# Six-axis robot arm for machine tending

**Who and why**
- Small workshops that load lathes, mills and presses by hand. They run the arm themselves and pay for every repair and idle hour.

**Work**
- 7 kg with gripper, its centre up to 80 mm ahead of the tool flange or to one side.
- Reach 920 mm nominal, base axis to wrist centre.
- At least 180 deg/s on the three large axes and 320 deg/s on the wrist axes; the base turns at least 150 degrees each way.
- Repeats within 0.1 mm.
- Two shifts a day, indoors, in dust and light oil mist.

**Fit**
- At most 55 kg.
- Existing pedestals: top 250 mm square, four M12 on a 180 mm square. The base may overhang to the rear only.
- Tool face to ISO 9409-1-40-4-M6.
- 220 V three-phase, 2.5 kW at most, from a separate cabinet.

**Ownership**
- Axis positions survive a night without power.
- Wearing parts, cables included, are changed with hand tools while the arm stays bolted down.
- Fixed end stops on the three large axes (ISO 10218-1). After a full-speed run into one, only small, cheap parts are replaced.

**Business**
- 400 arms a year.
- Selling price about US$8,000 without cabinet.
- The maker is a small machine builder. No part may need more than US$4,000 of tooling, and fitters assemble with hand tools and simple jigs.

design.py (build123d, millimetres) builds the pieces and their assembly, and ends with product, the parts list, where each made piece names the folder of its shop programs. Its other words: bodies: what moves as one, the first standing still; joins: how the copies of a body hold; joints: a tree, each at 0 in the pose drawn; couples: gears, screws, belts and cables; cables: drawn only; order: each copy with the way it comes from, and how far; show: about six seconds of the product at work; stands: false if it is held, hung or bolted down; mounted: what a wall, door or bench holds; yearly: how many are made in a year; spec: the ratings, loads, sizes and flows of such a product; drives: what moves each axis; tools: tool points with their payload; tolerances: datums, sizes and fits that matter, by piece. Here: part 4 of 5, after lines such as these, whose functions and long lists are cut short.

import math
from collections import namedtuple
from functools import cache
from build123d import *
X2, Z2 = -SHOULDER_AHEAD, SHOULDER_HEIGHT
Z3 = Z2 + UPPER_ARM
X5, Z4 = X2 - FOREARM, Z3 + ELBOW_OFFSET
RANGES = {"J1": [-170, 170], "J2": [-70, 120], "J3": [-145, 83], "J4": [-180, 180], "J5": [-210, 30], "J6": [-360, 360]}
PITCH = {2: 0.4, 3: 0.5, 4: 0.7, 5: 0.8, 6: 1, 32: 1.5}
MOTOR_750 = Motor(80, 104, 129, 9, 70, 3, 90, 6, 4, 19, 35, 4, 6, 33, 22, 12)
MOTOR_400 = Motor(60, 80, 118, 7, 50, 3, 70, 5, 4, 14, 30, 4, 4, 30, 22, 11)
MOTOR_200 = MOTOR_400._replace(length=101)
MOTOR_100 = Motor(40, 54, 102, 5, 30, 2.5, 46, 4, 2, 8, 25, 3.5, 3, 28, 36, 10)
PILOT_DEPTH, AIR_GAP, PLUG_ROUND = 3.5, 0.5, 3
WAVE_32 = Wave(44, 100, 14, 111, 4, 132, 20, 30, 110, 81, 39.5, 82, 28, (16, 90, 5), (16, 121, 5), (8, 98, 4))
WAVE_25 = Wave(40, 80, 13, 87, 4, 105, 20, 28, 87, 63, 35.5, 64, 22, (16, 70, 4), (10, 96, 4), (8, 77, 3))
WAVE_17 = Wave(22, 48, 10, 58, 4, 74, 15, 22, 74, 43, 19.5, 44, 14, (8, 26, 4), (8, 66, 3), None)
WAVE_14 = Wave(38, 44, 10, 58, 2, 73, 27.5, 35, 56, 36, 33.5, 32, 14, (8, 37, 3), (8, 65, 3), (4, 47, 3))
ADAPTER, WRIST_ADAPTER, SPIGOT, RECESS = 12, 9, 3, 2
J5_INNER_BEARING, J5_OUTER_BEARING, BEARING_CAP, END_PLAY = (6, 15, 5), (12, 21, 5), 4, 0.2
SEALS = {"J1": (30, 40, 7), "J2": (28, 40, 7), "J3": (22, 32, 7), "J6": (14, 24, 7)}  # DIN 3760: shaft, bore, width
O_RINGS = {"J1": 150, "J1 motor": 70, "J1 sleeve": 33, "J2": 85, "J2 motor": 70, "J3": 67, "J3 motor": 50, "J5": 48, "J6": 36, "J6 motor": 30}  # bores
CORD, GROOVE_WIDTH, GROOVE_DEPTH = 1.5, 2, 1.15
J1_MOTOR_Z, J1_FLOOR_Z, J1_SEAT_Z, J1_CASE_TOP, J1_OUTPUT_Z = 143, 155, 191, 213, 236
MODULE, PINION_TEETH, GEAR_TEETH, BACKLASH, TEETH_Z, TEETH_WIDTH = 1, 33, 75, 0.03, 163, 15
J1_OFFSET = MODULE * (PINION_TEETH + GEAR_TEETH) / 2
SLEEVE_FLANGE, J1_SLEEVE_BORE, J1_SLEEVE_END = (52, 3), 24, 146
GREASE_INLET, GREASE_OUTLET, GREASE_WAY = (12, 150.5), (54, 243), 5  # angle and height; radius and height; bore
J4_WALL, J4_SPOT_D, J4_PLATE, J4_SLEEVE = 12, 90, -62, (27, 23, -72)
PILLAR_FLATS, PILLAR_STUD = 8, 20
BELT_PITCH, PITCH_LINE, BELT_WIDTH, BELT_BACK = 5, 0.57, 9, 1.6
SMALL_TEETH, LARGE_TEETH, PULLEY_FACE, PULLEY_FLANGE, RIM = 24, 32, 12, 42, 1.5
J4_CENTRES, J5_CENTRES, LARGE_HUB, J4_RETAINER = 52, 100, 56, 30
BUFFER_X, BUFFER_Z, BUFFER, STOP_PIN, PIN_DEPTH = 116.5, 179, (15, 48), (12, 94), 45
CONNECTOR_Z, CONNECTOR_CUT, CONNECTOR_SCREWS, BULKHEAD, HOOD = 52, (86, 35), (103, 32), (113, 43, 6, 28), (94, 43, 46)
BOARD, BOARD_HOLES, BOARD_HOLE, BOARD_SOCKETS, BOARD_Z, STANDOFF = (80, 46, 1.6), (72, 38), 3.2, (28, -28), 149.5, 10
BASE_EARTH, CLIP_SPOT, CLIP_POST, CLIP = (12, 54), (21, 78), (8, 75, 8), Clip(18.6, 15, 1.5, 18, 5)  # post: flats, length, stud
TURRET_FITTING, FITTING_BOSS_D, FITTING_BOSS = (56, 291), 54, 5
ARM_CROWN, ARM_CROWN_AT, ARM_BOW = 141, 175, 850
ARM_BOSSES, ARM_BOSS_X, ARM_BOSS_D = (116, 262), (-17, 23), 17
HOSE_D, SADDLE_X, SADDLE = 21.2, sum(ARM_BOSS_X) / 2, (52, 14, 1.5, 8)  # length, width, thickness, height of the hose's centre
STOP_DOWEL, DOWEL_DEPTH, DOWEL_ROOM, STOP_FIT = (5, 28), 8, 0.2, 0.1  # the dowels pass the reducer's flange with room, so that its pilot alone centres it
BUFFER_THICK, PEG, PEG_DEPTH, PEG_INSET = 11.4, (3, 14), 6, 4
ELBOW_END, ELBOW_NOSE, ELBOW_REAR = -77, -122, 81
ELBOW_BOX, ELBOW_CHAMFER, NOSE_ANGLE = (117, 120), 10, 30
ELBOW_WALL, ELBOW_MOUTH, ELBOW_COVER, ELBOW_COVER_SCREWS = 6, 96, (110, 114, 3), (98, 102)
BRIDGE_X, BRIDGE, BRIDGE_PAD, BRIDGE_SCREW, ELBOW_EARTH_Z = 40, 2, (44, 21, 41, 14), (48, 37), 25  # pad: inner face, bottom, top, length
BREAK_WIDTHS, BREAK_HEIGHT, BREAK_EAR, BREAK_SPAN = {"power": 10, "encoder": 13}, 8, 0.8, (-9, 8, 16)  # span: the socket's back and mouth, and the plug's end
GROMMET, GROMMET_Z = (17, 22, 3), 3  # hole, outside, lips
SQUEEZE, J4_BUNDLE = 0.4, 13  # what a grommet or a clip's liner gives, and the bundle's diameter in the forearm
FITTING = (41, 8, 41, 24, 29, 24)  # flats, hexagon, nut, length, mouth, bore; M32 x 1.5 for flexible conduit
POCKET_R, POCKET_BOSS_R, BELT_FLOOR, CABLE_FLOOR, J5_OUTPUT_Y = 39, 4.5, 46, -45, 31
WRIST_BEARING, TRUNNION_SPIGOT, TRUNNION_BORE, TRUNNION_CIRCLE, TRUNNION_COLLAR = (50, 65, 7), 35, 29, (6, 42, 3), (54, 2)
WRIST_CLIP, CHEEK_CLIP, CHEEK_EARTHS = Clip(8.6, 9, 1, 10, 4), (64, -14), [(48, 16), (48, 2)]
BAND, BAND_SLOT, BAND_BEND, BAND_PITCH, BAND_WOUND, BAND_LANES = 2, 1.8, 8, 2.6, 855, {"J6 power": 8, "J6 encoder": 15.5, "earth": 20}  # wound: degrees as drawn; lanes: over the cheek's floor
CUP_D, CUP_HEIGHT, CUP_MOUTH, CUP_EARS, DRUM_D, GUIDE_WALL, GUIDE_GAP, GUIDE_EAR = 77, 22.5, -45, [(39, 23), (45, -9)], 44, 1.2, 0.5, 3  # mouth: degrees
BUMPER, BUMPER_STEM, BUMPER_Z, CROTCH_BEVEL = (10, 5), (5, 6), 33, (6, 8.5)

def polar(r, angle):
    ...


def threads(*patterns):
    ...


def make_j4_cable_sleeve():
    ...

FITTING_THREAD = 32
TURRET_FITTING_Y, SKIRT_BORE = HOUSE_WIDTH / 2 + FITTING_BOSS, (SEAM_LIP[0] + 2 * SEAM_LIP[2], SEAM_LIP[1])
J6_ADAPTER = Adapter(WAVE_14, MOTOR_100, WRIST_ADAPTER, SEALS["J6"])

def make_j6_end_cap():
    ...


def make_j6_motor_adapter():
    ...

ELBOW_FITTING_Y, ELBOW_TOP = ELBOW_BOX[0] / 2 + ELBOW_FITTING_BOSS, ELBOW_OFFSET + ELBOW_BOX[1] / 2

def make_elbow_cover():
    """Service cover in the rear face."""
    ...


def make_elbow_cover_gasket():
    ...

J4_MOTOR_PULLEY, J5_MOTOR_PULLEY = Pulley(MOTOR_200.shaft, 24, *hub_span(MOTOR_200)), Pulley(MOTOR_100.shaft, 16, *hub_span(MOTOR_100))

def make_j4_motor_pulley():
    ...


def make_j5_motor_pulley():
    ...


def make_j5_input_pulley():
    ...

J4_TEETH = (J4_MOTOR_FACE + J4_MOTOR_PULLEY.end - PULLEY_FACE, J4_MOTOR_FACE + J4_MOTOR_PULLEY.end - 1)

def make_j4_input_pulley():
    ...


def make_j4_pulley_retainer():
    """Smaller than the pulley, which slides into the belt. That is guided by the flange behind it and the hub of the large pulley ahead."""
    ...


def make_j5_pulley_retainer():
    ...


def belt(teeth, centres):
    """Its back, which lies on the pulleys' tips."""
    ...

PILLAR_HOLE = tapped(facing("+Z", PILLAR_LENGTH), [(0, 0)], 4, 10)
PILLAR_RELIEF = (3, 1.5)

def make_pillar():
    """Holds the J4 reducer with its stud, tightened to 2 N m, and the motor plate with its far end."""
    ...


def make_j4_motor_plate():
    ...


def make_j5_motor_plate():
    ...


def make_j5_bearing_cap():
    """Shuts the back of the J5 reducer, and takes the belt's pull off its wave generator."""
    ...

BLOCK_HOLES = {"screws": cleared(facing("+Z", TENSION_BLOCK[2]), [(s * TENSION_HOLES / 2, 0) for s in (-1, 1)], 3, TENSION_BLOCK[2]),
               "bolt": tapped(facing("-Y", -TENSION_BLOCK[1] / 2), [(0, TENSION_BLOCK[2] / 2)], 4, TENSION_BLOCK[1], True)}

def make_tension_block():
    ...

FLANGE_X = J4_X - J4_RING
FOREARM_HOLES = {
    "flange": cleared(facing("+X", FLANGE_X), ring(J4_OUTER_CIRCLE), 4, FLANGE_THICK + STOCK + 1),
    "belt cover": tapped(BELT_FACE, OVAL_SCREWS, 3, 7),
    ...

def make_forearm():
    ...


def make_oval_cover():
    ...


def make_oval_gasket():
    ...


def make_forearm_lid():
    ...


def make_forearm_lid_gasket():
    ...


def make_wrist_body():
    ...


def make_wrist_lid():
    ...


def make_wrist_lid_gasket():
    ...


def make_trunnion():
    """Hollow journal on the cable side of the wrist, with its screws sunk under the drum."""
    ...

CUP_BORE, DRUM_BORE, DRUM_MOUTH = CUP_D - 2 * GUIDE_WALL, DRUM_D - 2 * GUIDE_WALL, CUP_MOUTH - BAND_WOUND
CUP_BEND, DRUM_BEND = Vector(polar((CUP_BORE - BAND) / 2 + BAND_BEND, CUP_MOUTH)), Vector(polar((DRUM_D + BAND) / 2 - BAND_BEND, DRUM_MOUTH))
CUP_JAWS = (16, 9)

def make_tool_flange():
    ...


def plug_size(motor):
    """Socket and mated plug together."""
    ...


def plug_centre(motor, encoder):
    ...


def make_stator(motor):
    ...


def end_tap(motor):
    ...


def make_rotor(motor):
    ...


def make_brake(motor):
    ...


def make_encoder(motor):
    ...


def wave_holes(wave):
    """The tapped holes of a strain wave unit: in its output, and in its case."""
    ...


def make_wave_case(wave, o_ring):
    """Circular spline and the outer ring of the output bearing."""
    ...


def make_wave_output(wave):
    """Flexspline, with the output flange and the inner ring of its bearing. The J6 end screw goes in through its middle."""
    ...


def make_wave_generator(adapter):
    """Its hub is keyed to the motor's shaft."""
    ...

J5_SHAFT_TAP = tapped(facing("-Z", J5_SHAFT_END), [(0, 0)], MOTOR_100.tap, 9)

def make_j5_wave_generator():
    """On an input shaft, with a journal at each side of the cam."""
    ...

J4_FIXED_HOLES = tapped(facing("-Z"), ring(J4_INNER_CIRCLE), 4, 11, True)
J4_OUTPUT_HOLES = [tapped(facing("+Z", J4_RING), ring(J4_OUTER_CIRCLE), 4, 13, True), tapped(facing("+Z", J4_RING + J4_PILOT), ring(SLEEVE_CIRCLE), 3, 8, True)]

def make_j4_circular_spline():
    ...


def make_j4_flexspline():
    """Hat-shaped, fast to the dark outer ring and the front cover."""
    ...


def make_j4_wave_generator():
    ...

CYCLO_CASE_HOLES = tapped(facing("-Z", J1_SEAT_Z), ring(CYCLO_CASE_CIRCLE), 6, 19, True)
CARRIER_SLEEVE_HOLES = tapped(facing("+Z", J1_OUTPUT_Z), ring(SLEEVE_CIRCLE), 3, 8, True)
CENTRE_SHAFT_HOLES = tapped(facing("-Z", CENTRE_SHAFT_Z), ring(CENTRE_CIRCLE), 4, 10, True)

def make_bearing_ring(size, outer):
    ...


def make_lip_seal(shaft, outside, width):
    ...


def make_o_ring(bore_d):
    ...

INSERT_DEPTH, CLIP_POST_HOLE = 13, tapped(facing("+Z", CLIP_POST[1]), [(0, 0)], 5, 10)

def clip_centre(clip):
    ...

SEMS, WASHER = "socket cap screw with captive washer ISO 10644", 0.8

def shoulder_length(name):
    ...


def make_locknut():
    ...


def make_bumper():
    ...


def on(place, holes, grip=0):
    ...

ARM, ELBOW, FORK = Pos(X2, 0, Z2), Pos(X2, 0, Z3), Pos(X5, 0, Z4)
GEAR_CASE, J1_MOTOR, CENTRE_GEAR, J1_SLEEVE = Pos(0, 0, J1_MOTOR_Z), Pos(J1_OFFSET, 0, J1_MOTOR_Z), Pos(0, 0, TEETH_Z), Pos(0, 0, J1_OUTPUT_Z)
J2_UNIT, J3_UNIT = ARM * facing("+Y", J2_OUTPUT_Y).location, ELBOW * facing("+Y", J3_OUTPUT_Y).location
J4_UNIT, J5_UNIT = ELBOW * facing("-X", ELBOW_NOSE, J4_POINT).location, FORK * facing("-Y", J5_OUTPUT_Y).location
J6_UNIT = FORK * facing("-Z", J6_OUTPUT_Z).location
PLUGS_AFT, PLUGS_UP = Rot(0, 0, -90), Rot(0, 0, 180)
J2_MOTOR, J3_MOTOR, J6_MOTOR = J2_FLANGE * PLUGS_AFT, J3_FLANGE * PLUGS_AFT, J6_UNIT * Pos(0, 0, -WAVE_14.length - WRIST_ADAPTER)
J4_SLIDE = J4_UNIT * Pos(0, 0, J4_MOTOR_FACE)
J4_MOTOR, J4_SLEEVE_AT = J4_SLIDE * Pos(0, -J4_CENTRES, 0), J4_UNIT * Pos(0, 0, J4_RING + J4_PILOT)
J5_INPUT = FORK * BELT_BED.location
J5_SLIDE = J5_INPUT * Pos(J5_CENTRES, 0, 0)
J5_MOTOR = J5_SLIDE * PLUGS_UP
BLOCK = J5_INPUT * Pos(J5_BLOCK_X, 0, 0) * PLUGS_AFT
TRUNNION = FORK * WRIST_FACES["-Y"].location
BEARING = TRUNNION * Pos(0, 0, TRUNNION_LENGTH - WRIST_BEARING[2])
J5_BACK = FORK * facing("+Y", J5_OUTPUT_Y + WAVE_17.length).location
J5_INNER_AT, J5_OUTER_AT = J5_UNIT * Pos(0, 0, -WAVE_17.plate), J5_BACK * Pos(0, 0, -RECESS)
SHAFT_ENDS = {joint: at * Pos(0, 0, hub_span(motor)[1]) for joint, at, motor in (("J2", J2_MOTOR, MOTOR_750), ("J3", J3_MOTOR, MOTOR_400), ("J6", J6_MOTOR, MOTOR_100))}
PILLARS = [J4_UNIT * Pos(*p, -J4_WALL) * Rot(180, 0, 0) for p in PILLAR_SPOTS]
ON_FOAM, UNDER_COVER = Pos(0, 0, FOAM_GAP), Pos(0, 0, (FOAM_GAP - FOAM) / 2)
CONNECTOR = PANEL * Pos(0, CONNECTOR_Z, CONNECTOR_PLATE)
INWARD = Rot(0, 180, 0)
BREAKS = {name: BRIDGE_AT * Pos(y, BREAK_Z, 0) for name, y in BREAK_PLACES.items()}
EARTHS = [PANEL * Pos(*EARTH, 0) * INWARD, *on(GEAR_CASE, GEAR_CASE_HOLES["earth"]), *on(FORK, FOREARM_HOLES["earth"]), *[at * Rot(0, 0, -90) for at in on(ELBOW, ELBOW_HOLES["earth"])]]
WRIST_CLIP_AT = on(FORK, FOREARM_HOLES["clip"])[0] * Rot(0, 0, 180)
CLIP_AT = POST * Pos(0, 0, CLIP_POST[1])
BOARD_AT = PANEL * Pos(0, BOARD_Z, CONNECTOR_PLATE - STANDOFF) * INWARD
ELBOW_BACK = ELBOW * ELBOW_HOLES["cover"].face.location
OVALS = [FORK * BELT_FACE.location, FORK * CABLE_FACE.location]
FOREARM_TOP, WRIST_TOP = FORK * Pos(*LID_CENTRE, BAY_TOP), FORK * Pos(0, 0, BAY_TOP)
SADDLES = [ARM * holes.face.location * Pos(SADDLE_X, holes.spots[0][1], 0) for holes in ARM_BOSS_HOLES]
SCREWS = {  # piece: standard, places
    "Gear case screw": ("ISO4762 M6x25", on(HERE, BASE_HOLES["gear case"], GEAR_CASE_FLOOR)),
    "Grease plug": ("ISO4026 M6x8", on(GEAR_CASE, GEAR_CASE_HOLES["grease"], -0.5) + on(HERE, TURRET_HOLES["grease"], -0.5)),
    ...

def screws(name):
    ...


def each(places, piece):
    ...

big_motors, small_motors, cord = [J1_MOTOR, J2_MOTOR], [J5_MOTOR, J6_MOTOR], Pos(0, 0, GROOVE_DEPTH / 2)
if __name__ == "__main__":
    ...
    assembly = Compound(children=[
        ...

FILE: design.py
        ELBOW_BACK * UNDER_COVER * make_elbow_cover_gasket(),  # Elbow cover gasket-1
        ELBOW_BACK * ON_FOAM * make_elbow_cover(),  # Elbow cover-1
        J4_UNIT * make_j4_circular_spline(),  # J4 circular spline-1
        J4_UNIT * make_j4_flexspline(),  # J4 flexspline-1
        J4_UNIT * make_j4_wave_generator(),  # J4 wave generator-1
        J4_UNIT * make_j4_input_pulley(),  # J4 input pulley-1
        J4_SLEEVE_AT * make_j4_cable_sleeve(),  # J4 cable sleeve-1
        *each(PILLARS, make_pillar()),  # Pillar
        J4_SLIDE * make_j4_motor_plate(),  # J4 motor plate-1
        J4_MOTOR * make_stator(MOTOR_200),  # Stator 200 W-1
        J4_MOTOR * make_rotor(MOTOR_200),  # Rotor 200 W-1
        J4_MOTOR * make_brake(MOTOR_200),  # Brake 200 W-1
        J4_MOTOR * make_encoder(MOTOR_200),  # Encoder 200 W-1
        J4_MOTOR * make_j4_motor_pulley(),  # J4 motor pulley-1
        J4_MOTOR * Pos(0, 0, J4_MOTOR_PULLEY.end) * make_j4_pulley_retainer(),  # J4 pulley retainer-1
        J4_UNIT * Pos(0, 0, J4_TEETH[0] + 1) * PLUGS_AFT * belt(LARGE_TEETH, J4_CENTRES),  # J4 belt-1
        BLOCK * make_tension_block(),  # Tension block-1

        on(BLOCK, BLOCK_HOLES["bolt"])[0] * make_locknut(),  # Tension locknut-1
        FORK * make_forearm(),  # Forearm-1
        *each(on(FORK, FOREARM_HOLES["bumper"]), make_bumper()),  # J5 bumper
        J5_UNIT * make_wave_case(WAVE_17, O_RINGS["J5"]),  # J5 circular spline-1
        J5_UNIT * make_wave_output(WAVE_17),  # J5 flexspline-1
        J5_UNIT * make_j5_wave_generator(),  # J5 wave generator-1
        J5_INNER_AT * make_bearing_ring(J5_INNER_BEARING, False),  # J5 tip bearing inner ring-1
        J5_INNER_AT * make_bearing_ring(J5_INNER_BEARING, True),  # J5 tip bearing outer ring-1
        J5_OUTER_AT * make_bearing_ring(J5_OUTER_BEARING, False),  # J5 cap bearing inner ring-1
        J5_OUTER_AT * make_bearing_ring(J5_OUTER_BEARING, True),  # J5 cap bearing outer ring-1
        J5_BACK * INWARD * cord * make_o_ring(O_RINGS["J5"]),  # J5 O-ring-1
        J5_BACK * make_j5_bearing_cap(),  # J5 bearing cap-1
        J5_SLIDE * make_j5_motor_plate(),  # J5 motor plate-1
        *each(small_motors, make_stator(MOTOR_100)),  # Stator 100 W
        *each(small_motors, make_rotor(MOTOR_100)),  # Rotor 100 W
        *each(small_motors, make_brake(MOTOR_100)),  # Brake 100 W
        *each(small_motors, make_encoder(MOTOR_100)),  # Encoder 100 W
        J5_MOTOR * make_j5_motor_pulley(),  # J5 motor pulley-1
        J5_INPUT * make_j5_input_pulley(),  # J5 input pulley-1
        *each([at * Pos(0, 0, J5_MOTOR_PULLEY.end) for at in (J5_MOTOR, J5_INPUT)], make_j5_pulley_retainer()),  # J5 pulley retainer
        J5_INPUT * Pos(0, 0, J5_MOTOR_PULLEY.end - (PULLEY_FACE + BELT_WIDTH) / 2) * belt(SMALL_TEETH, J5_CENTRES),  # J5 belt-1
        *each([at * UNDER_COVER for at in OVALS], make_oval_gasket()),  # Oval gasket
        *each([at * ON_FOAM for at in OVALS], make_oval_cover()),  # Oval cover
        FOREARM_TOP * UNDER_COVER * make_forearm_lid_gasket(),  # Forearm lid gasket-1
        FOREARM_TOP * ON_FOAM * make_forearm_lid(),  # Forearm lid-1
        FORK * make_wrist_body(),  # Wrist body-1
        TRUNNION * make_trunnion(),  # Trunnion-1
        BEARING * make_bearing_ring(WRIST_BEARING, False),  # Wrist bearing inner ring-1
        BEARING * make_bearing_ring(WRIST_BEARING, True),  # Wrist bearing outer ring-1
        WRIST_TOP * UNDER_COVER * make_wrist_lid_gasket(),  # Wrist lid gasket-1
        WRIST_TOP * ON_FOAM * make_wrist_lid(),  # Wrist lid-1
        J6_UNIT * make_wave_case(WAVE_14, O_RINGS["J6"]),  # J6 circular spline-1
        J6_UNIT * make_wave_output(WAVE_14),  # J6 flexspline-1
        J6_UNIT * make_wave_generator(J6_ADAPTER),  # J6 wave generator-1
        J6_MOTOR * make_j6_motor_adapter(),  # J6 motor adapter-1
        J6_MOTOR * Pos(0, 0, PILOT_DEPTH) * make_lip_seal(*SEALS["J6"]),  # J6 lip seal-1
        J6_MOTOR * Pos(0, 0, WRIST_ADAPTER) * cord * make_o_ring(O_RINGS["J6"]),  # J6 O-ring-1
        J6_MOTOR * cord * make_o_ring(O_RINGS["J6 motor"]),  # J6 motor O-ring-1
        SHAFT_ENDS["J6"] * make_j6_end_cap(),  # J6 end cap-1
        J6_UNIT * make_tool_flange(),  # Tool flange-1
        *screws("Gear case screw"),  # Gear case screw
        *screws("Grease plug"),  # Grease plug
        *screws("J1 case screw"),  # J1 case screw
        *screws("J1 output screw"),  # J1 output screw
        *screws("Centre gear screw, thread lock"),  # Centre gear screw, thread lock
        *screws("Pinion screw, thread lock"),  # Pinion screw, thread lock
        *screws("J1 motor screw"),  # J1 motor screw
        *screws("Sleeve screw, thread lock"),  # Sleeve screw, thread lock
        *screws("Bottom plate screw"),  # Bottom plate screw
        *screws("Connector plate screw"),  # Connector plate screw
        *screws("Battery cover screw"),  # Battery cover screw
        *screws("Hand cover screw"),  # Hand cover screw
        *screws("Connector screw"),  # Connector screw
        *screws("Battery screw"),  # Battery screw
        *screws("Board screw"),  # Board screw
        *screws("Plate earth screw"),  # Plate earth screw
        *screws("Earth screw"),  # Earth screw
        *screws("Clip screw"),  # Clip screw
        *screws("Wrist clip screw"),  # Wrist clip screw
        *screws("Wrist earth screw"),  # Wrist earth screw
        *screws("Drum screw, thread lock"),  # Drum screw, thread lock
        *screws("Cup screw, thread lock"),  # Cup screw, thread lock
        *screws("Bridge screw"),  # Bridge screw
        *screws("J2 adapter screw"),  # J2 adapter screw
        *screws("J2 case screw"),  # J2 case screw
        *screws("J2 stop screw"),  # J2 stop screw
        *screws("J2 motor screw"),  # J2 motor screw
        *screws("J2 end screw, thread lock"),  # J2 end screw, thread lock
        *screws("J2 output screw"),  # J2 output screw
        *screws("Shoulder cap screw"),  # Shoulder cap screw
        *screws("Saddle screw"),  # Saddle screw
        *screws("J3 adapter screw"),  # J3 adapter screw
        *screws("J3 case screw"),  # J3 case screw
        *screws("J3 stop screw"),  # J3 stop screw
        *screws("J3 motor screw"),  # J3 motor screw
        *screws("J3 end screw, thread lock"),  # J3 end screw, thread lock
        *screws("J3 output screw"),  # J3 output screw
        *screws("Elbow cap screw"),  # Elbow cap screw
        *screws("J4 case screw"),  # J4 case screw
        *screws("Pulley set screw, thread lock"),  # Pulley set screw, thread lock
        *screws("J4 motor screw"),  # J4 motor screw
        *screws("J4 pulley screw, thread lock"),  # J4 pulley screw, thread lock
        *screws("Motor plate screw"),  # Motor plate screw
        *screws("Jack screw, thread lock"),  # Jack screw, thread lock
        *screws("Block screw"),  # Block screw
        *screws("Tension bolt"),  # Tension bolt
        *screws("Elbow cover screw"),  # Elbow cover screw
        *screws("J4 output screw"),  # J4 output screw
        *screws("J5 case screw"),  # J5 case screw
        *screws("J5 output screw"),  # J5 output screw
        *screws("J5 motor screw"),  # J5 motor screw
        *screws("J5 pulley screw, thread lock"),  # J5 pulley screw, thread lock
        *screws("Trunnion screw"),  # Trunnion screw
        *screws("J6 adapter screw"),  # J6 adapter screw
        *screws("J6 motor screw"),  # J6 motor screw
        *screws("J6 end screw, thread lock"),  # J6 end screw, thread lock
        *screws("J6 case screw"),  # J6 case screw
        *screws("J6 nose screw"),  # J6 nose screw
        *screws("Tool flange screw"),  # Tool flange screw
        *screws("Wrist plug"),  # Wrist plug
        *screws("Oval cover screw"),  # Oval cover screw
        *screws("Forearm lid screw"),  # Forearm lid screw
        *screws("Wrist lid screw"),  # Wrist lid screw
    ])


# ================================================================ the product
BLUE, BLACK, GREY = "#2268d0 paint", "#262628 paint", "#77777a paint"


def made(material, finish, *names):
    return {name: {"folder": name.lower().replace(" ", "_"), "material": material, "finish": finish} for name in names}


def unit(name, finish, parts):
    """The parts of one bought unit: piece: (grams, tapped holes)."""
    return {piece: {"bought": name, "finish": finish, "material": "steel", "grams": grams, "threads": threads(*holes)} for piece, (grams, holes) in parts.items()}


def servo(watts, motor, torque, brake, grams):
    name = (f"AC servo motor {watts} W 220 V, {motor.side} frame, {torque} N m, 3000 rpm (6000 at most), with 24 V brake {brake} N m, 17-bit absolute encoder, keyed shaft and shaft seal, "
            f"short body (Leadshine ELM series or equal), at most {motor.length} long behind its flange")
    parts = {f"{part} {watts} W": (mass, [end_tap(motor)] * (part == "Rotor")) for part, mass in zip(("Stator", "Rotor", "Brake", "Encoder"), grams)}
    pieces = unit(name, BLACK, parts)
    pieces[f"Rotor {watts} W"]["finish"] = "steel"
    return pieces


def strain_wave(joint, wave, size, ratio, grams, shaft=()):
    output, case = wave_holes(wave)
    parts = {f"{joint} circular spline": (grams[0], case), f"{joint} flexspline": (grams[1], output), f"{joint} wave generator": (grams[2], shaft)}
    return unit(f"strain wave reducer size {size}, ratio {ratio}, with crossed roller output bearing and seal" + ", and input shaft" * bool(shaft), "steel", parts)


def stud_thread(m, start, end):
    return [{"male": True, "d": m, "pitch": PITCH[m], "from": [0, 0, -start], "to": [0, 0, -end]}]


def fastener(name):
    span = (shoulder_length(name), shoulder_length(name) + 5) if name.startswith("shoulder") else (0, int(name.split("x")[-1]) - WASHER) if name.startswith(SEMS) else None
    special = {"material": "steel", "threads": stud_thread(int(name.split(" M")[1][0]), *span)} if span else {}
    return {"bought": name, "finish": "blackened steel", **special}


def bearing(piece, name, size, grams):
    return unit("ball bearing {}, {} x {} x {}".format(name, *size), "steel", {f"{piece} {side} ring": (mass, []) for side, mass in zip(("inner", "outer"), grams)})


def rubber(name, material="rubber NBR"):
    return {"bought": name, "finish": "black rubber", "material": material}


RATIOS = {"J1": 36.57, "J2": 120, "J3": 100, "J4": 50, "J5": 80, "J6": 50}
CONNECTOR_NAME = "modular heavy-duty connector size 16B, 20 poles 16 A 500 V and 50 poles 4 A 50 V, earthed frame, latched"
PIECES = {
    **made("aluminium A356", BLUE, "Base", "Turret", "Upper arm", "Elbow housing", "Forearm"),
    **made("aluminium 6061-T6", BLUE, "Wrist body"),
    **made("aluminium 6061-T6", BLACK, "Shoulder cap", "Elbow cap"),
    **made("aluminium 6061-T6", "aluminium", "Gear case", "J2 motor adapter", "J3 motor adapter", "J6 motor adapter", "J5 bearing cap",
           "J4 input pulley", "J4 motor pulley", "J5 motor pulley", "J5 input pulley"),
    **made("aluminium 5052-H32", BLACK, "Oval cover"),
    **made("aluminium 5052-H32", BLUE, "Elbow cover", "Forearm lid", "Wrist lid"),
    **made("steel DC01", BLACK, "Bottom plate"),
    **made("mild steel S235", BLUE, "Connector plate", "Battery cover", "Hand cover"),
    **made("mild steel S235", "zinc steel", "J4 motor plate", "J5 motor plate", "Tension block", "J2 end cap", "J3 end cap", "J6 end cap", "J4 pulley retainer"),
    **made("steel DC01", "zinc steel", "J5 pulley retainer"),
    **made("alloy steel 42CrMo4", "zinc steel", "Pillar"),
    **made("alloy steel 42CrMo4", "blackened steel", "J1 stop pin"),
    **made("structural steel S355", "blackened steel", "J2 stop", "J3 stop"),
    **made("case-hardening steel 16MnCr5", "steel", "J1 pinion", "J1 centre gear"),
    **made("steel C45", "blackened steel", "J1 cable sleeve", "Trunnion", "Tool flange"),
    **made("acetal (POM)", "white plastic", "J4 cable sleeve", "J2 buffer", "J3 buffer"),
    **made("rubber NBR", "black rubber", "Connector gasket", "Battery cover gasket", "Hand cover gasket", "Shoulder gasket", "Elbow cap gasket"),
    **made("foam", "black rubber", "Elbow cover gasket", "Oval gasket", "Forearm lid gasket", "Wrist lid gasket"),
    **made("FR4", "green plastic", "Battery board"),
    **made("PA12", "white plastic", "J5 cable drum", "J5 cable cup"),
    **made("steel DC01", "zinc steel", "Socket bridge"),
    **made("mild steel S235", "zinc steel", "Pinion washer"),
    **servo(750, MOTOR_750, 2.39, 3.2, (1700, 550, 550, 150)),
    **servo(400, MOTOR_400, 1.27, 1.5, (900, 260, 330, 90)),
    **servo(200, MOTOR_200, 0.64, 1.5, (600, 180, 330, 90)),
    **servo(100, MOTOR_100, 0.32, 0.32, (330, 90, 170, 50)),
    **unit(f"hollow cycloidal reducer size 27C, ratio {RATIOS['J1']}, with angular-contact main bearings and seal", "steel",
           {"J1 reducer case": (2600, [CYCLO_CASE_HOLES]), "J1 reducer carrier": (3900, [CARRIER_SLEEVE_HOLES]), "J1 reducer input": (500, [CENTRE_SHAFT_HOLES])}),
    **strain_wave("J2", WAVE_32, 32, RATIOS["J2"], (1500, 950, 350)),
    **strain_wave("J3", WAVE_25, 25, RATIOS["J3"], (800, 520, 180)),
    **unit(f"hollow strain wave reducer size 25, ratio {RATIOS['J4']}, with crossed roller output bearing and seals", "steel",
           {"J4 circular spline": (380, [J4_FIXED_HOLES]), "J4 flexspline": (1000, J4_OUTPUT_HOLES), "J4 wave generator": (260, [])}),
    **strain_wave("J5", WAVE_17, 17, RATIOS["J5"], (290, 150, 80), [J5_SHAFT_TAP]),
    **strain_wave("J6", WAVE_14, 14, RATIOS["J6"], (360, 120, 40)),
    **bearing("Wrist bearing", "6810-2RS", WRIST_BEARING, (24, 28)),
    **bearing("J5 tip bearing", "696", J5_INNER_BEARING, (1.5, 2.5)),
    **bearing("J5 cap bearing", "6801-2RS", J5_OUTER_BEARING, (2.5, 3.5)),
    "J4 belt": rubber("toothed belt HTD 245-5M-9, 5 mm pitch", "rubber CR"),
    "J5 belt": rubber("toothed belt HTD 320-5M-9, 5 mm pitch", "rubber CR"),
    **{f"{joint} lip seal": rubber("radial shaft seal DIN 3760 {} x {} x {} NBR".format(*size)) for joint, size in SEALS.items()},
    **{f"{joint} O-ring": rubber(f"ORING {d}x{CORD}") for joint, d in O_RINGS.items()},
    "Stop dowel": {"bought": "hardened dowel pin ISO 8734, {} x {}".format(*STOP_DOWEL), "finish": "steel", "material": "steel"},
    "Buffer peg": {"bought": "ISO2338 {}x{}".format(*PEG)},
    "J1 buffer": {"bought": "polyurethane sleeve for a pin of {}, {} x {}, 95 Shore A".format(STOP_PIN[0], *BUFFER), "finish": "black rubber", "material": "TPU"},
    "J5 bumper": {"bought": "polyurethane bumper plug {} x {}, 95 Shore A".format(*BUMPER), "finish": "black rubber", "material": "TPU"},
    "Conduit fitting": {"bought": "conduit fitting M32 x 1.5 with bell mouth and cable strain relief", "finish": "black plastic", "material": "PA6", "grams": 35,
                        "threads": stud_thread(FITTING_THREAD, 0, 11)},
    "Hose saddle": {"bought": f"two-hole saddle for conduit of {HOSE_D} mm", "finish": "blackened steel", "material": "steel", "grams": 14},
    "Connector socket": {"bought": CONNECTOR_NAME, "finish": GREY, "material": "aluminium", "grams": 230},
    "Connector hood": {"bought": CONNECTOR_NAME, "finish": GREY, "material": "aluminium", "grams": 290},
    "Encoder battery": {"bought": "primary lithium battery pack 3.6 V 4.8 Ah, two ER14505 in a holder, with protection diodes and lead", "finish": "green plastic", "material": "PP", "grams": 48},
    "Earth lug": {"bought": "ring terminal M4, 2.5 mm2", "finish": "brass", "material": "brass", "grams": 1},
    "Earth washer": {"bought": "serrated lock washer DIN 6798 A 4.3", "finish": "zinc steel", "material": "steel"},
    "Wrist earth lug": {"bought": "ring terminal M3, 1.5 mm2", "finish": "brass", "material": "brass", "grams": 1},
    "Wrist earth washer": {"bought": "serrated lock washer DIN 6798 A 3.2", "finish": "zinc steel", "material": "steel"},
    **{f"{kind} {half}": {"bought": f"wire-to-wire panel connector, 3 mm pitch, {poles} poles 5 A 600 V, keyed and latched", "finish": "black plastic", "material": "PBT-GF30 V0", "grams": 2}
       for kind, poles in (("Power", 6), ("Signal", 8)) for half in ("socket", "plug")},
    "Bridge grommet": rubber(f"split strain-relief grommet for a bundle of {J4_BUNDLE}, hole {GROMMET[0]}, panel {BRIDGE}"),
    "Clip post": {"bought": f"hexagon spacer M5 x {CLIP_POST[1]}, male and female", "finish": "zinc steel", "material": "steel",
                  "threads": threads(CLIP_POST_HOLE) + stud_thread(5, 0, CLIP_POST[2])},
    "Cable clip": {"bought": "rubber-lined P-clip DIN 3016, 18 x 15", "finish": "black rubber", "material": "steel", "grams": 10},
    "Wrist clip": {"bought": "rubber-lined P-clip DIN 3016, 8 x 9", "finish": "black rubber", "material": "steel", "grams": 3},
    "Standoff": {"bought": f"STANDOFF M3x{STANDOFF}"},
    "Tension locknut": {"bought": "ISO4032 M4"},
    **{name: fastener(standard) for name, (standard, _) in SCREWS.items()},
}
PIECES["J4 flexspline"]["finish"], PIECES["J6 circular spline"]["finish"] = "#2c2c2e paint", BLUE
PIECES["Tension block"]["threads"] = threads(BLOCK_HOLES["bolt"])
PIECES["Pillar"]["threads"] = threads(PILLAR_HOLE) + stud_thread(4, PILLAR_RELIEF[1], PILLAR_STUD)


def copies(*names):
    """Copy names: a name without a number stands for all of that screw, or for the only copy."""
    return [c for name in names for c in ([name] if name[-1].isdigit() and "-" in name[-3:] else [f"{name}-{k + 1}" for k in range(len(SCREWS[name][1]) if name in SCREWS else 1)])]


def some(name, first, last):
    return [f"{name}-{k}" for k in range(first, last + 1)]


def housing(watts, number=1):
    return [f"{part} {watts} W-{number}" for part in ("Stator", "Brake", "Encoder")]


def motor_of(watts, number=1):
    return housing(watts, number) + [f"Rotor {watts} W-{number}"]


def reducer(joint):
    return [f"{joint} {part}" for part in ("circular spline", "flexspline", "wave generator")]


def shaft_end(joint):
    return [f"{joint} wave generator", f"{joint} end cap", f"{joint} end screw, thread lock"]


def adapter_set(joint):
    return [f"{joint} {part}" for part in ("circular spline", "motor adapter", "lip seal", "O-ring", "motor O-ring", "adapter screw", "case screw", "motor screw")]


def earth_stud(number):
    return [f"Earth lug-{number}", f"Earth washer-{number}", f"Earth screw-{number - 1}" if number > 1 else "Plate earth screw"]


def mated(kind, number):
    return [f"{kind} socket-{number}", f"{kind} plug-{number}"]


def rings(piece):
    return [f"{piece} inner ring", f"{piece} outer ring"]


BREAK_PAIRS, WRIST_STUD = [mated(kind, k) for kind in ("Power", "Signal") for k in (1, 2)], ["Wrist earth lug", "Wrist earth washer", "Wrist earth screw"]
BODIES = {
    "base": ["Base"],
    "J1 rotor": ["Rotor 750 W-1", "J1 pinion", "Pinion washer", "Pinion screw, thread lock"],
    "J1 input": ["J1 reducer input", "J1 centre gear", "Centre gear screw, thread lock"],
    "turret": ["Turret", "J1 reducer carrier", "J1 output screw", "J1 cable sleeve", "J1 sleeve O-ring", *some("Sleeve screw, thread lock", 1, 4), "Grease plug-2", "Conduit fitting-1",
               *adapter_set("J2"), *housing(750, 2), "J2 stop", *some("Stop dowel", 1, 2), "J2 stop screw", "Shoulder gasket", "Shoulder cap", "Shoulder cap screw"],
    "J2 rotor": ["Rotor 750 W-2", *shaft_end("J2")],
    "upper arm": ["Upper arm", "J2 flexspline", "J3 flexspline", "J2 output screw", "J3 output screw", *some("Buffer peg", 1, 4), *some("J2 buffer", 1, 2), *some("J3 buffer", 1, 2),
                  *some("Hose saddle", 1, 2), "Saddle screw"],
    "elbow": ["Elbow housing", "Conduit fitting-2", *adapter_set("J3"), *housing(400), "J3 stop", *some("Stop dowel", 3, 6), "J3 stop screw", "Elbow cap gasket", "Elbow cap", "Elbow cap screw",
              "Elbow cover gasket", "Elbow cover", "Elbow cover screw", "J4 circular spline", "J4 case screw", *some("Pillar", 1, 4), "J4 motor plate", *housing(200), "J4 motor screw",
              "J4 belt", *some("Motor plate screw", 1, 4), "Jack screw, thread lock", "Socket bridge", "Bridge grommet", "Bridge screw", *sum(BREAK_PAIRS, []), *earth_stud(5), *earth_stud(6)],
    "J3 rotor": ["Rotor 400 W", *shaft_end("J3")],
    "J4 rotor": ["Rotor 200 W", "J4 motor pulley", "J4 pulley retainer", "J4 pulley screw, thread lock"],
    "J4 input": ["J4 wave generator", "J4 input pulley", "Pulley set screw, thread lock"],
    "forearm": ["Forearm", "J4 flexspline", "J4 output screw", "J4 cable sleeve", *some("Sleeve screw, thread lock", 5, 8), "J5 circular spline", "J5 O-ring", "J5 bearing cap",
                "J5 cap bearing outer ring", "J5 case screw", "J5 motor plate", *housing(100), "J5 motor screw", "J5 belt", "Tension block", "Tension bolt", "Tension locknut", "Block screw",
                *some("Motor plate screw", 5, 8), "Wrist bearing outer ring", *some("J5 bumper", 1, 2), "Wrist clip-1", "Wrist clip screw-1", *earth_stud(3), *earth_stud(4),
                "J5 cable cup", "Cup screw, thread lock", *some("Oval gasket", 1, 2), *some("Oval cover", 1, 2), "Oval cover screw", "Forearm lid gasket", "Forearm lid", "Forearm lid screw"],
    "J5 rotor": ["Rotor 100 W-1", "J5 motor pulley", "J5 pulley retainer-1", "J5 pulley screw, thread lock-1"],
    "J5 input": ["J5 wave generator", "J5 tip bearing inner ring", "J5 cap bearing inner ring", "J5 input pulley", "J5 pulley retainer-2", "J5 pulley screw, thread lock-2"],
    "wrist": ["Wrist body", "J5 flexspline", "J5 tip bearing outer ring", "J5 output screw", "Trunnion", "Trunnion screw", "Wrist bearing inner ring", "J5 cable drum", "Drum screw, thread lock",
              *WRIST_STUD, "Wrist lid gasket", "Wrist lid", "Wrist lid screw", "Wrist plug", *adapter_set("J6"), *housing(100, 2), "J6 nose screw"],
    "J6 rotor": ["Rotor 100 W-2", *shaft_end("J6")],
    "flange": ["Tool flange", "J6 flexspline", "Tool flange screw"],
}
UP, DOWN, AFT, AHEAD, ARM_SIDE, CAP_SIDE = [0, 0, 1], [0, 0, -1], [1, 0, 0], [-1, 0, 0], [0, 1, 0], [0, -1, 0]


def hinge(name, carrier, moves, at, axis):
    return {"name": name, "type": "hinge", "on": carrier, "moves": moves, "at": list(at.position), "axis": axis, **({"range": RANGES[name]} if name in RANGES else {})}


# The ranges are the controller's. J1 meets its buffer 1.6 degrees past its range, J2 and J3 theirs 1 past, and J5 its bumpers 1.6 past; J4 and J6 have the controller's limits only.
# The controller holds J1 to 14 rad/s2 with the arm stretched, which tilts the bearings of J2 and J3 with 210 and 100 N m of the 313 and 156 that they allow.
JOINTS = [
    hinge("J1", "base", "turret", J1_SLEEVE, UP), hinge("J2", "turret", "upper arm", J2_UNIT, CAP_SIDE), hinge("J3", "upper arm", "elbow", J3_UNIT, CAP_SIDE),
    hinge("J4", "elbow", "forearm", J4_UNIT, AHEAD), hinge("J5", "forearm", "wrist", FORK, CAP_SIDE), hinge("J6", "wrist", "flange", J6_UNIT, DOWN),
    hinge("J1 input", "base", "J1 input", CENTRE_GEAR, UP), hinge("J1 rotor", "base", "J1 rotor", J1_MOTOR, UP),
    hinge("J2 rotor", "turret", "J2 rotor", J2_MOTOR, CAP_SIDE), hinge("J3 rotor", "elbow", "J3 rotor", J3_MOTOR, CAP_SIDE),
    hinge("J4 input", "elbow", "J4 input", J4_UNIT, AHEAD), hinge("J4 rotor", "elbow", "J4 rotor", J4_MOTOR, AHEAD),
    hinge("J5 input", "forearm", "J5 input", J5_INPUT, CAP_SIDE), hinge("J5 rotor", "forearm", "J5 rotor", J5_MOTOR, CAP_SIDE),
    hinge("J6 rotor", "wrist", "J6 rotor", J6_MOTOR, DOWN),
]


def geared(follower, joint, sign=-1):
    return {"follows": follower, "drive": joint, "ratio": sign * RATIOS[joint], "between": copies(f"{joint} wave generator", f"{joint} flexspline"), "unit": True}


COUPLES = [
    {"follows": "J1 input", "drive": "J1", "ratio": RATIOS["J1"], "between": copies("J1 reducer input", "J1 reducer carrier"), "unit": True},
    {"follows": "J1 rotor", "drive": "J1 input", "ratio": -GEAR_TEETH / PINION_TEETH, "between": copies("J1 pinion", "J1 centre gear")},
    geared("J2 rotor", "J2"), geared("J3 rotor", "J3", 1), geared("J4 input", "J4"), geared("J5 input", "J5"), geared("J6 rotor", "J6"),
    {"follows": "J4 rotor", "drive": "J4 input", "between": copies("J4 motor pulley", "J4 input pulley"), "belt": "J4 belt-1"},
    {"follows": "J5 rotor", "drive": "J5 input", "between": copies("J5 motor pulley", "J5 input pulley"), "belt": "J5 belt-1"},
]
DRIVES = [{"joint": joint, "by": [f"Stator {watts} W-{k}", f"Rotor {watts} W-{k}"], "rated": rated, "peak": peak, "speed": speed, "brake": True} for joint, watts, k, rated, peak, speed in (
    ("J1", 750, 1, 158, 470, 200), ("J2", 750, 2, 178, 450, 200), ("J3", 400, 1, 87, 204, 200), ("J4", 200, 1, 28, 85, 400), ("J5", 100, 1, 17, 50, 356), ("J6", 100, 2, 7, 23, 600))]


def put(way, travel, *names):
    return {"put": [c for name in names for c in ([name] if name[0] == "@" else copies(name))], "from": way, "travel": travel}


def group(name, first, *steps):
    return {"group": name, "steps": [{"put": copies(*first)}, *steps]}


def closed(way, gasket, cover, *fasteners):
    return [put(way, 120, gasket), put(way, 120, cover), put(way, 120, *fasteners)]


def earthed(way, travel, number):
    return [put(way, travel, name) for name in earth_stud(number)]


def sealed_adapter(joint, back):
    return group(f"{joint} adapter", [f"{joint} motor adapter"], put(back, 20, f"{joint} lip seal"), put(back, 20, f"{joint} motor O-ring"))


def coaxial_drive(joint, watts, number, dowels):
    """The motor takes its adapter and its wave generator on the bench, where the end screw can be reached, and goes into the reducer from behind."""
    return [put(ARM_SIDE, 60, *dowels), put(ARM_SIDE, 120, *reducer(joint)[:2]), put(ARM_SIDE, 60, f"{joint} case screw"), put(ARM_SIDE, 60, f"{joint} stop"), put(ARM_SIDE, 60, f"{joint} stop screw"),
            sealed_adapter(joint, CAP_SIDE),
            group(f"{joint} motor", motor_of(watts, number), put(ARM_SIDE, 50, f"@{joint} adapter"), put(CAP_SIDE, 140, f"{joint} motor screw"),
                  *[put(ARM_SIDE, 50, name) for name in shaft_end(joint)], put(ARM_SIDE, 50, f"{joint} O-ring")),
            put(CAP_SIDE, 200, f"@{joint} motor"), put(CAP_SIDE, 160, f"{joint} adapter screw")]


# Liquid gasket goes on the reducers' output faces and under the end caps, the gear case and the bottom plate, and thread sealant on plugs and on screws that pass into grease.
# The covers' shoulder screws go in at 0.3 N m with thread lock, the pinion's screw at 7 N m and the J4 pulley's at 2 N m.
# The J6 band is wound into its cup and drum on the bench, with a film of PTFE grease, and the three go in together.
ORDER = [
    {"put": ["Base-1"]}, put(UP, 60, "J1 stop pin"), put(UP, 40, "J1 buffer"),
    group("gear case", ["Gear case"], put(UP, 50, "J1 lip seal"), put([round(v, 3) for v in (*polar(1, GREASE_INLET[0]), 0)], 20, "Grease plug-1")),
    put(UP, 80, "@gear case"), put(UP, 90, "Gear case screw"),
    group("turret", ["J1 reducer case", "J1 reducer carrier", "J1 reducer input"], put(DOWN, 30, "J1 centre gear"), put(DOWN, 30, "Centre gear screw, thread lock"),
          put(UP, 10, "J1 sleeve O-ring"), put(UP, 100, "J1 cable sleeve"), put(UP, 20, *some("Sleeve screw, thread lock", 1, 4)),
          put(UP, 50, "Turret"), put(DOWN, 120, "J1 output screw"), put(DOWN, 60, "J1 O-ring"), put(AFT, 20, "Grease plug-2")),
    put(UP, 80, "@turret"), put(DOWN, 220, "J1 case screw"),
    group("J1 motor", motor_of(750), put(UP, 40, "J1 pinion"), put(UP, 10, "Pinion washer"), put(UP, 25, "Pinion screw, thread lock"), put(UP, 50, "J1 motor O-ring")),
    put(DOWN, 200, "@J1 motor"), put(DOWN, 170, "J1 motor screw"), *earthed(DOWN, 160, 2), put(DOWN, 160, "Clip post"), put(DOWN, 80, "Cable clip"), put(DOWN, 80, "Clip screw"),
    *coaxial_drive("J2", 750, 2, some("Stop dowel", 1, 2)), put(ARM_SIDE, 80, "Conduit fitting-1"),
    group("upper arm", ["Upper arm"], put(CAP_SIDE, 30, *some("Buffer peg", 1, 4)), put(CAP_SIDE, 30, *some("J2 buffer", 1, 2), *some("J3 buffer", 1, 2))),
    put(ARM_SIDE, 60, "@upper arm"), put(ARM_SIDE, 80, "J2 output screw"),
    group("elbow", ["Elbow housing"], *coaxial_drive("J3", 400, 1, some("Stop dowel", 3, 6)), put(ARM_SIDE, 40, "Conduit fitting-2"),
          group("J4 unit", reducer("J4"), put(AFT, 40, "J4 input pulley"), put(CAP_SIDE, 20, "Pulley set screw, thread lock-1"), put(UP, 20, "Pulley set screw, thread lock-2")),
          put(AHEAD, 70, "@J4 unit"), put(AFT, 220, "J4 case screw"), put(AFT, 220, *some("Pillar", 1, 4)), {"put": ["J4 belt-1"], "path": [[40, 0, 0], [0, 0, 24], [160, 0, 0]]},
          group("J4 motor", motor_of(200), put(AHEAD, 40, "J4 motor plate"), put(AFT, 110, "J4 motor screw"), put(AHEAD, 40, "J4 motor pulley"), put(AHEAD, 10, "J4 pulley retainer"),
                put(AHEAD, 20, "J4 pulley screw, thread lock")),
          {"put": ["@J4 motor"], "path": [[22, 0, 0], [0, 0, 30], [160, 0, 0]]}, put(AFT, 170, *some("Motor plate screw", 1, 4)), put(UP, 50, "Jack screw, thread lock"),
          put(AHEAD, 120, "J4 cable sleeve"), put(AHEAD, 20, *some("Sleeve screw, thread lock", 5, 8)),
          group("bridge", ["Socket bridge"], *[put(side, 30, *halves) for side, halves in zip((AHEAD, AFT), zip(*BREAK_PAIRS))], put(DOWN, 30, "Bridge grommet")),
          put(AFT, 70, "@bridge"), put(AFT, 70, "Bridge screw"), *earthed(AFT, 70, 5), *earthed(AFT, 70, 6)),
    put(CAP_SIDE, 100, "@elbow"), put(ARM_SIDE, 80, "J3 output screw"),

    group("forearm", ["Forearm"], put(AHEAD, 130, *some("J5 bumper", 1, 2)), put(AHEAD, 100, "Wrist body"), put(ARM_SIDE, 60, *reducer("J5")[:2]),
          group("J5 input", ["J5 wave generator"], put(CAP_SIDE, 20, *rings("J5 tip bearing")), put(ARM_SIDE, 30, *rings("J5 cap bearing"))),
          put(ARM_SIDE, 60, "@J5 input"), put(ARM_SIDE, 30, "J5 O-ring"), put(ARM_SIDE, 40, "J5 bearing cap"), put(ARM_SIDE, 50, "J5 case screw"), put(CAP_SIDE, 120, "J5 output screw"),
          sealed_adapter("J6", UP),
          group("J6 unit", reducer("J6"), put(DOWN, 20, "J6 nose screw"), put(UP, 20, "J6 O-ring"), put(UP, 20, "@J6 adapter"), put(UP, 20, "J6 adapter screw"),
                put(UP, 40, *motor_of(100, 2)), put(UP, 110, "J6 motor screw"), put(DOWN, 40, "J6 end cap"), put(DOWN, 40, "J6 end screw, thread lock")),
          put(DOWN, 130, "@J6 unit"), put(DOWN, 50, "J6 case screw"), put(DOWN, 20, "Tool flange"), put(DOWN, 20, "Tool flange screw"), put(AHEAD, 30, "Wrist plug"),
          group("trunnion", ["Trunnion"], put(ARM_SIDE, 20, *rings("Wrist bearing"))), put(CAP_SIDE, 50, "@trunnion"), put(CAP_SIDE, 50, "Trunnion screw"),
          put(CAP_SIDE, 40, "J5 cable drum", "J5 cable cup"), put(CAP_SIDE, 40, "Drum screw, thread lock", "Cup screw, thread lock"), *[put(CAP_SIDE, 40, name) for name in WRIST_STUD],
          put(CAP_SIDE, 40, "Wrist clip"), put(CAP_SIDE, 40, "Wrist clip screw"), *earthed(CAP_SIDE, 40, 3), *earthed(CAP_SIDE, 40, 4),
          group("J5 motor", motor_of(100), put(ARM_SIDE, 30, "J5 motor plate"), put(CAP_SIDE, 110, "J5 motor screw")), put(ARM_SIDE, 140, "@J5 motor"),
          put(ARM_SIDE, 50, *some("Motor plate screw", 5, 8)),
          group("tension bolt", ["Tension bolt"], put(AFT, 30, "Tension locknut")), group("tensioner", ["Tension block"], put(AHEAD, 30, "@tension bolt")),
          put(ARM_SIDE, 40, "@tensioner"), put(ARM_SIDE, 50, "Block screw"), put(ARM_SIDE, 40, "J5 motor pulley", "J5 input pulley"), put(ARM_SIDE, 30, "J5 belt"),
          put(ARM_SIDE, 20, *some("J5 pulley retainer", 1, 2)), put(ARM_SIDE, 20, "J5 pulley screw, thread lock")),
    put(AHEAD, 30, "@forearm"), {"put": some("J4 output screw", 1, 6), "path": [[-25, 0, 0], [0, 0, 90]]}, {"put": some("J4 output screw", 7, 12), "path": [[-25, 0, 0], [0, 0, -90]]},
    put(ARM_SIDE, 40, *some("Hose saddle", 1, 2)), put(ARM_SIDE, 40, "Saddle screw"),
    group("panel", ["Connector plate"], put(AFT, 30, "Connector socket", "Connector hood"), put(AFT, 90, "Connector screw"), *earthed(AHEAD, 30, 1)),
    *closed(AFT, "Connector gasket", "@panel", "Connector plate screw"),
    group("battery", ["Battery cover"], put(AFT, 20, *some("Standoff", 1, 4)), put(AHEAD, 30, "Encoder battery"), put(AHEAD, 30, "Battery screw"), put(AHEAD, 30, "Battery board"),
          put(AHEAD, 30, "Board screw")),
    *closed(AFT, "Battery cover gasket", "@battery", "Battery cover screw"), put(DOWN, 20, "Bottom plate"), put(DOWN, 20, "Bottom plate screw"),
    *closed(CAP_SIDE, "Hand cover gasket", "Hand cover", "Hand cover screw"),
    *closed(CAP_SIDE, "Shoulder gasket", "Shoulder cap", "Shoulder cap screw"), *closed(CAP_SIDE, "Elbow cap gasket", "Elbow cap", "Elbow cap screw"),
    *closed(AFT, "Elbow cover gasket", "Elbow cover", "Elbow cover screw"),
    *closed(ARM_SIDE, "Oval gasket-1", "Oval cover-1", *some("Oval cover screw", 1, 6)), *closed(CAP_SIDE, "Oval gasket-2", "Oval cover-2", *some("Oval cover screw", 7, 12)),
    *closed(UP, "Forearm lid gasket", "Forearm lid", "Forearm lid screw"), *closed(UP, "Wrist lid gasket", "Wrist lid", "Wrist lid screw"),
]


def way(body, *points):
    """Points on one body, each (x, y, z, direction)."""
    return [(body, Vector(p[:3]), Vector(p[3]).normalized()) for p in points]


def packed(outside, middle, *leads):
    """The lanes of a round bundle, as (radius, angle): one lead in the middle, and the others side by side against the outside."""
    shares = [LEADS[name] / (outside - LEADS[name]) for name in leads]
    return {middle: (0, 0)} | {name: ((outside - LEADS[name]) / 2, 360 * (sum(shares[:k]) + shares[k] / 2) / sum(shares)) for k, name in enumerate(leads)}


def bundled(route, across, lane, in_hose=None):
    """One cable's points in a bundle: lane is its (radius, angle) about the route, from across at the route's start."""
    side, points = Vector(across), []
    for (_, _, before), (body, point, heading) in zip(route[:1] + route, route):
        side -= (before + heading) * (side.dot(heading) / (1 + before.dot(heading)))
        u, v = polar(*(in_hose if (body, point, heading) in SHEATHED else lane))
        points.append((body, point + side * u + heading.cross(side) * v, heading))
    return points


def heading_at(body, place, point, heading):
    return [(body, (place * Pos(point)).position, Plane(place).from_local_coords(Vector(heading)) - place.position)]


def plugged(body, place, motor, encoder, entry):
    """The end of a cable that runs into a motor's plug, heading along entry in the motor's frame."""
    return heading_at(body, place, plug_centre(motor, encoder) - Vector(entry) * (abs(plug_size(motor).dot(Vector(entry))) / 2), entry)


def crimped(body, lug, heading):
    """The end of a wire in an earth lug's barrel."""
    return heading_at(body, lug, (15, 0, 2.5), heading)


def clipped(body, place, clip):
    """Into a clip, and out of it."""
    return [p for end in (-1, 1) for p in heading_at(body, place, Vector(clip_centre(clip)) + (end * clip.width / 2, 0, 0), AFT)]


def in_elbow(*points):
    """Points about the place where J4 passes over J3."""
    return way("elbow", *[(X2 + x, y, Z4 + z, heading) for x, y, z, heading in points])


def in_cheek(body, *points):
    """Points about the wrist centre."""
    return way(body, *[(X5 + x, y, Z4 + z, heading) for x, y, z, heading in points])


def cable(d, finish, *parts):
    return {"d": d, "finish": finish, "through": [[body, [round(v, 2) for v in point], [round(v, 3) for v in heading]] for part in parts for body, point, heading in part]}


INSERT_X, BOARD_FACE_X = CONNECTOR.position.X - INSERT_DEPTH, BOARD_AT.position.X - BOARD[2]
HOSE_Y = [saddle.position.Y + SADDLE[3] for saddle in SADDLES]
TO_TURRET = clipped("base", CLIP_AT, CLIP) + way("base", (-22, -28, 80, (-0.1, 0.75, 0.65)), (0, 0, J1_SLEEVE_END - 10, UP)) + way("turret", (0, 0, J1_OUTPUT_Z + 6, UP))
# The two loops of the hose are 330 long. At the ends of the ranges of J2 and J3 they bend to R 50, eight diameters of the thickest cable.
HOSE = (way("turret", (TURRET_FITTING[0], TURRET_FITTING_Y + FITTING[1], TURRET_FITTING[1], ARM_SIDE), (TURRET_FITTING[0], TURRET_FITTING_Y + FITTING[3], TURRET_FITTING[1], ARM_SIDE),
            (36, 160, 278, (-0.6, 0.8, -0.05)))
        + way("upper arm", (-15, 192, 298, (-0.8, 0.2, 0.57)), (-57, 185, 348, (-0.45, -0.33, 0.83)), (X2 + SADDLE_X, HOSE_Y[0], Z2 + ARM_BOSSES[0], UP),
              (X2 + SADDLE_X, HOSE_Y[0] + 1, Z2 + ARM_CROWN_AT, UP), (X2 + SADDLE_X, HOSE_Y[1], Z2 + ARM_BOSSES[1], UP), (X2 + 11, 188, Z3 - 14, (0.12, 0.65, 0.76)),
              (X2 + 16, 212, Z3 + 41, (0, 0.09, 1)))
        + way("elbow", (X2 + 11, 194, Z4 - 30, (-0.13, -0.63, 0.77)), (X2 + 3, 143, Z4 - 1, (-0.1, -0.98, 0.17)), (X2, ELBOW_FITTING_Y + FITTING[3], Z4, CAP_SIDE),
              (X2, ELBOW_FITTING_Y + FITTING[1], Z4, CAP_SIDE)))
SHEATHED = way("turret", (TURRET_FITTING[0], 40, TURRET_FITTING[1], ARM_SIDE)) + HOSE[1:-1] + way("elbow", (X2, ELBOW_BOX[0] / 2 - ELBOW_WALL, Z4, CAP_SIDE))
TO_ELBOW = TO_TURRET + way("turret", (25, 0, 282, (0.9, 0.25, 0.4))) + SHEATHED
THROUGH_J4 = (in_elbow(*[(BRIDGE_X + x, 0, GROMMET_Z, AHEAD) for x in (BRIDGE + GROMMET[2], -GROMMET[2])], (ELBOW_NOSE - J4_SLEEVE[2] + 2, 0, 0, AHEAD))
              + in_cheek("forearm", (FLANGE_X - 20, 0, 0, AHEAD)))
POWER, SIGNAL, EARTH_WIRE = "#e07018 plastic", "#2e8b45 plastic", "#c8c820 plastic"
LEADS = ({"J1 power": 7, "J2 power": 7, "J3 power": 6, "J4 power": 4.5, "J5 power": 4.5, "J6 power": 4.5, "earth": 3, "base earth": 2.5}
         | {f"J{k} encoder": 4 for k in range(1, 7)})
HOSE_LEADS, HOSE_BORE = ["J5 encoder", "J6 encoder", "J6 power", "J4 power", "J4 encoder", "J3 encoder", "earth", "J5 power"], 15.3
LANES, HOSE_LANES = packed(CLIP.bore + SQUEEZE, "J2 power", *HOSE_LEADS, "J3 power", "J2 encoder"), packed(HOSE_BORE, "J3 power", *HOSE_LEADS)
J4_LANES = packed(J4_BUNDLE, None, "J5 encoder", "J5 power", "J6 encoder", "earth", "J6 power")
WRIST_LANES = packed(WRIST_CLIP.bore + SQUEEZE, None, "J6 encoder", "J6 power", "earth")
# The service loop: behind the J1 motor the leads stand in an upright row and make an S, which lets the connector's plate come 110 away.
ROW, ROW_FOOT = ["J1 encoder", "J1 power", *sorted(LANES, key=lambda name: polar(*LANES[name])[0]), "base earth"], 19
LOOP_R, LOOP_X, LOOP_Y, PAST_MOTOR, INSERT_COLUMNS = 22, 124, 26, -47, (-33, -23, -13)


def looped(centre, z, *angles):
    """Points on a bend of the service loop, in the order of the angles."""
    turning = math.copysign(90, angles[1] - angles[0])
    return way("base", *[(*(Vector(*centre, z) + polar(LOOP_R, a)), polar(1, a + turning)) for a in angles])


def row_height(name):
    return ROW_FOOT + sum(LEADS[other] for other in ROW[:ROW.index(name)]) + LEADS[name] / 2


def service_loop(name):
    z, y = row_height(name), INSERT_COLUMNS[ROW.index(name) % 3]
    rise = 0.55 * (z - CONNECTOR_Z)
    return (way("base", (INSERT_X, y, z - rise, AHEAD), (INSERT_X - 16.5, y + 7, z - 0.75 * rise, (-1, 1, rise / 24)))
            + looped((LOOP_X, LOOP_Y), z, 0, 45, 90, 135, 180) + looped((LOOP_X - 2 * LOOP_R, PAST_MOTOR + LOOP_R), z, 0, -45, -90))


def round_j1_motor(name):
    return service_loop(name) + looped((J1_OFFSET + PAST_MOTOR + LOOP_R, PAST_MOTOR + LOOP_R), row_height(name), -90, -135, -180)


def harness(name, route=TO_ELBOW):
    return service_loop(name) + bundled(route, UP, LANES[name], HOSE_LANES.get(name))


def to_bridge(name, *points):
    return harness(name) + in_elbow(*points) + heading_at("elbow", BREAKS[name], (0, 0, BREAK_SPAN[0]), UP)


def from_bridge(name):
    """Out of the plug, and in a half circle back to the grommet."""
    [(body, start, aft)], run = heading_at("elbow", BREAKS[name], (0, 0, BREAK_SPAN[2]), UP), bundled(THROUGH_J4, UP, J4_LANES[name])
    spoke = (start - Vector(start.X, run[0][1].Y, run[0][1].Z)) / 2
    return [(body, start + spoke * (u - 1) + aft * (v * spoke.length), aft * u - spoke.normalized() * v) for u, v in (polar(1, angle) for angle in range(0, 181, 45))] + run


UNDER_MOTOR = in_cheek("forearm", (140, -12, -26, (-1, -0.25, -0.1)), (100, -39, -27.5, (-0.75, -0.65, 0))) + clipped("forearm", WRIST_CLIP_AT, WRIST_CLIP)


def wound(name):
    """From the clip through the cup's slot, twice round inside the cup, across to the drum and through its slot."""
    def on_arc(body, centre, r, angle, turning):
        (x, z), (u, v) = polar(r, angle), polar(1, angle + turning)
        return in_cheek(body, (centre.X + x, CABLE_FLOOR - BAND_LANES[name], centre.Y + z, (u, 0, v)))

    outer, inner, axis = (CUP_BORE - BAND) / 2, (DRUM_D + BAND) / 2, Vector()
    turns = [p for angle in range(0, 721, 45) for p in on_arc("forearm", axis, outer - BAND_PITCH * angle / 360, CUP_MOUTH - angle, -90)]
    return (bundled(UNDER_MOTOR, UP, WRIST_LANES[name])[-1:] + on_arc("forearm", CUP_BEND + (CUP_JAWS[0] / 2, 0), BAND_BEND, 90, 90) + on_arc("forearm", CUP_BEND, BAND_BEND, 90, 90)
            + turns + on_arc("wrist", axis, inner + BAND, DRUM_MOUTH + 45, -100) + [p for angle in (0, 45, 90) for p in on_arc("wrist", DRUM_BEND, BAND_BEND, DRUM_MOUTH - angle, -90)])


# Rails. All come from the cabinet through the base's connector, but the last:
#   220 V three-phase, from one servo drive for each motor, on 18 poles of 16 A: 4.4 A rated and 13 A peak (J1, J2), 2.7 and 8 A (J3), 1.6 and 4.8 A (J4), 1 and 3 A (J5, J6)
#   24 V for the brakes, from each drive's brake output: 0.45 A (J1, J2), 0.3 A (J3, J4), 0.25 A (J5, J6)
#   5 V for the encoders, from each drive's encoder port: 0.1 A each
#   3.6 V from the battery in the base, through the battery board's fuse and diodes: 0.1 mA an encoder while the cabinet is off
# Each motor has an orange cable to its power plug (three phases, earth and brake pair: 1 mm2 for J1 and J2, 0.5 for J3, 0.34 for J4 to J6) and a green one to its
# encoder plug (5 V, battery and RS-485 pairs, shielded). The encoders are the only sensors, and there is no fan. The stop buttons are on cabinet and pendant:
# their two channels take the drives' torque off and drop the 24 V, so that all brakes close. The drives' fuses and overload trips guard the motors' cables.
# The connector's frame is wired to its plate, to the gear case and, with 1.5 mm2 (0.04 ohm), to the elbow and on to the forearm and the wrist. The turret is earthed through
# its motor; the upper arm carries only sheathed cables in their hose.
# The harness is made on the bench in two parts, which meet at the bridge in the elbow. The arm's part is drawn in from the elbow with its crimp contacts loose, and they are
# latched into the connector's modules in the open, with the plate drawn off on the service loop. The forearm's part is drawn in from the wrist, one plug after the other.
# The two clips, the two conduit fittings and the grommet grip them; the ties that hold them to the motors' plugs aren't drawn
# Cables
CABLES = [
    cable(LEADS["J1 power"], POWER, round_j1_motor("J1 power"), way("base", (7, 22, 38, (0, 1, 0.25)), (14, 39, 43, (1, 1, 0.25))), plugged("base", J1_MOTOR, MOTOR_750, False, AFT)),
    cable(LEADS["J1 encoder"], SIGNAL, round_j1_motor("J1 encoder"), way("base", (7, 22, 23, (0, 1, 0.05)), (14, 40, 25, (1, 1, 0.05))), plugged("base", J1_MOTOR, MOTOR_750, True, AFT)),
    cable(LEADS["J2 power"], POWER, harness("J2 power", TO_TURRET), way("turret", (-16, -10, 305, (-0.3, -0.35, 1))), plugged("turret", J2_MOTOR, MOTOR_750, False, DOWN)),
    cable(LEADS["J2 encoder"], SIGNAL, harness("J2 encoder", TO_TURRET), way("turret", (-22, -20, 296, (-0.3, -0.7, 0.8)), (-27, -72, Z2 - 26, CAP_SIDE)),
          plugged("turret", J2_MOTOR, MOTOR_750, True, AFT)),
    cable(LEADS["J3 power"], POWER, harness("J3 power"), in_elbow((30, 22, -3, (1, -0.2, -0.2)), (59, 16, -34, DOWN), (49, 4, -103, (-0.3, -0.45, -0.85))),
          plugged("elbow", J3_MOTOR, MOTOR_400, False, DOWN)),
    cable(LEADS["J3 encoder"], SIGNAL, harness("J3 encoder"), in_elbow((30, 29, -3, (1, -0.2, -0.1)), (66, 21, -34, DOWN), (52, -12, -88, (-0.35, -0.7, -0.6)), (35.5, -55, -106, CAP_SIDE)),
          plugged("elbow", J3_MOTOR, MOTOR_400, True, AHEAD)),
    cable(LEADS["J4 power"], POWER, harness("J4 power"), plugged("elbow", J4_MOTOR, MOTOR_200, False, AFT)),
    cable(LEADS["J4 encoder"], SIGNAL, harness("J4 encoder"), plugged("elbow", J4_MOTOR, MOTOR_200, True, AFT)),
    cable(LEADS["J5 power"], POWER, to_bridge("J5 power", (7, 34, 21, (0.45, -0.25, 0.85)))),
    cable(LEADS["J5 encoder"], SIGNAL, to_bridge("J5 encoder", (2, 21, 22, (0.4, -0.55, 0.7)))),
    cable(LEADS["J6 power"], POWER, to_bridge("J6 power", (-10, -6, 20, (0.15, -0.85, 0.5)))),
    cable(LEADS["J6 encoder"], SIGNAL, to_bridge("J6 encoder", (-3, 5, 22, (0.3, -0.8, 0.5)))),
    cable(LEADS["earth"], EARTH_WIRE, harness("earth"), in_elbow((21, 39, -3, (0.9, 0.2, -0.4)), (38, 46, -1, (0.7, 0.3, 0.65))), crimped("elbow", EARTHS[4], AHEAD)),
    cable(LEADS["J5 power"], POWER, from_bridge("J5 power"), in_cheek("forearm", (150, -8, 21, (-1, -0.15, 0.15))), plugged("forearm", J5_MOTOR, MOTOR_100, False, AFT)),
    cable(LEADS["J5 encoder"], SIGNAL, from_bridge("J5 encoder"), in_cheek("forearm", (140, -19, 22, (-1, -0.25, 0.15))), plugged("forearm", J5_MOTOR, MOTOR_100, True, AFT)),
    cable(LEADS["J6 power"], POWER, from_bridge("J6 power"), bundled(UNDER_MOTOR, UP, WRIST_LANES["J6 power"])),
    cable(LEADS["J6 encoder"], SIGNAL, from_bridge("J6 encoder"), bundled(UNDER_MOTOR, UP, WRIST_LANES["J6 encoder"])),
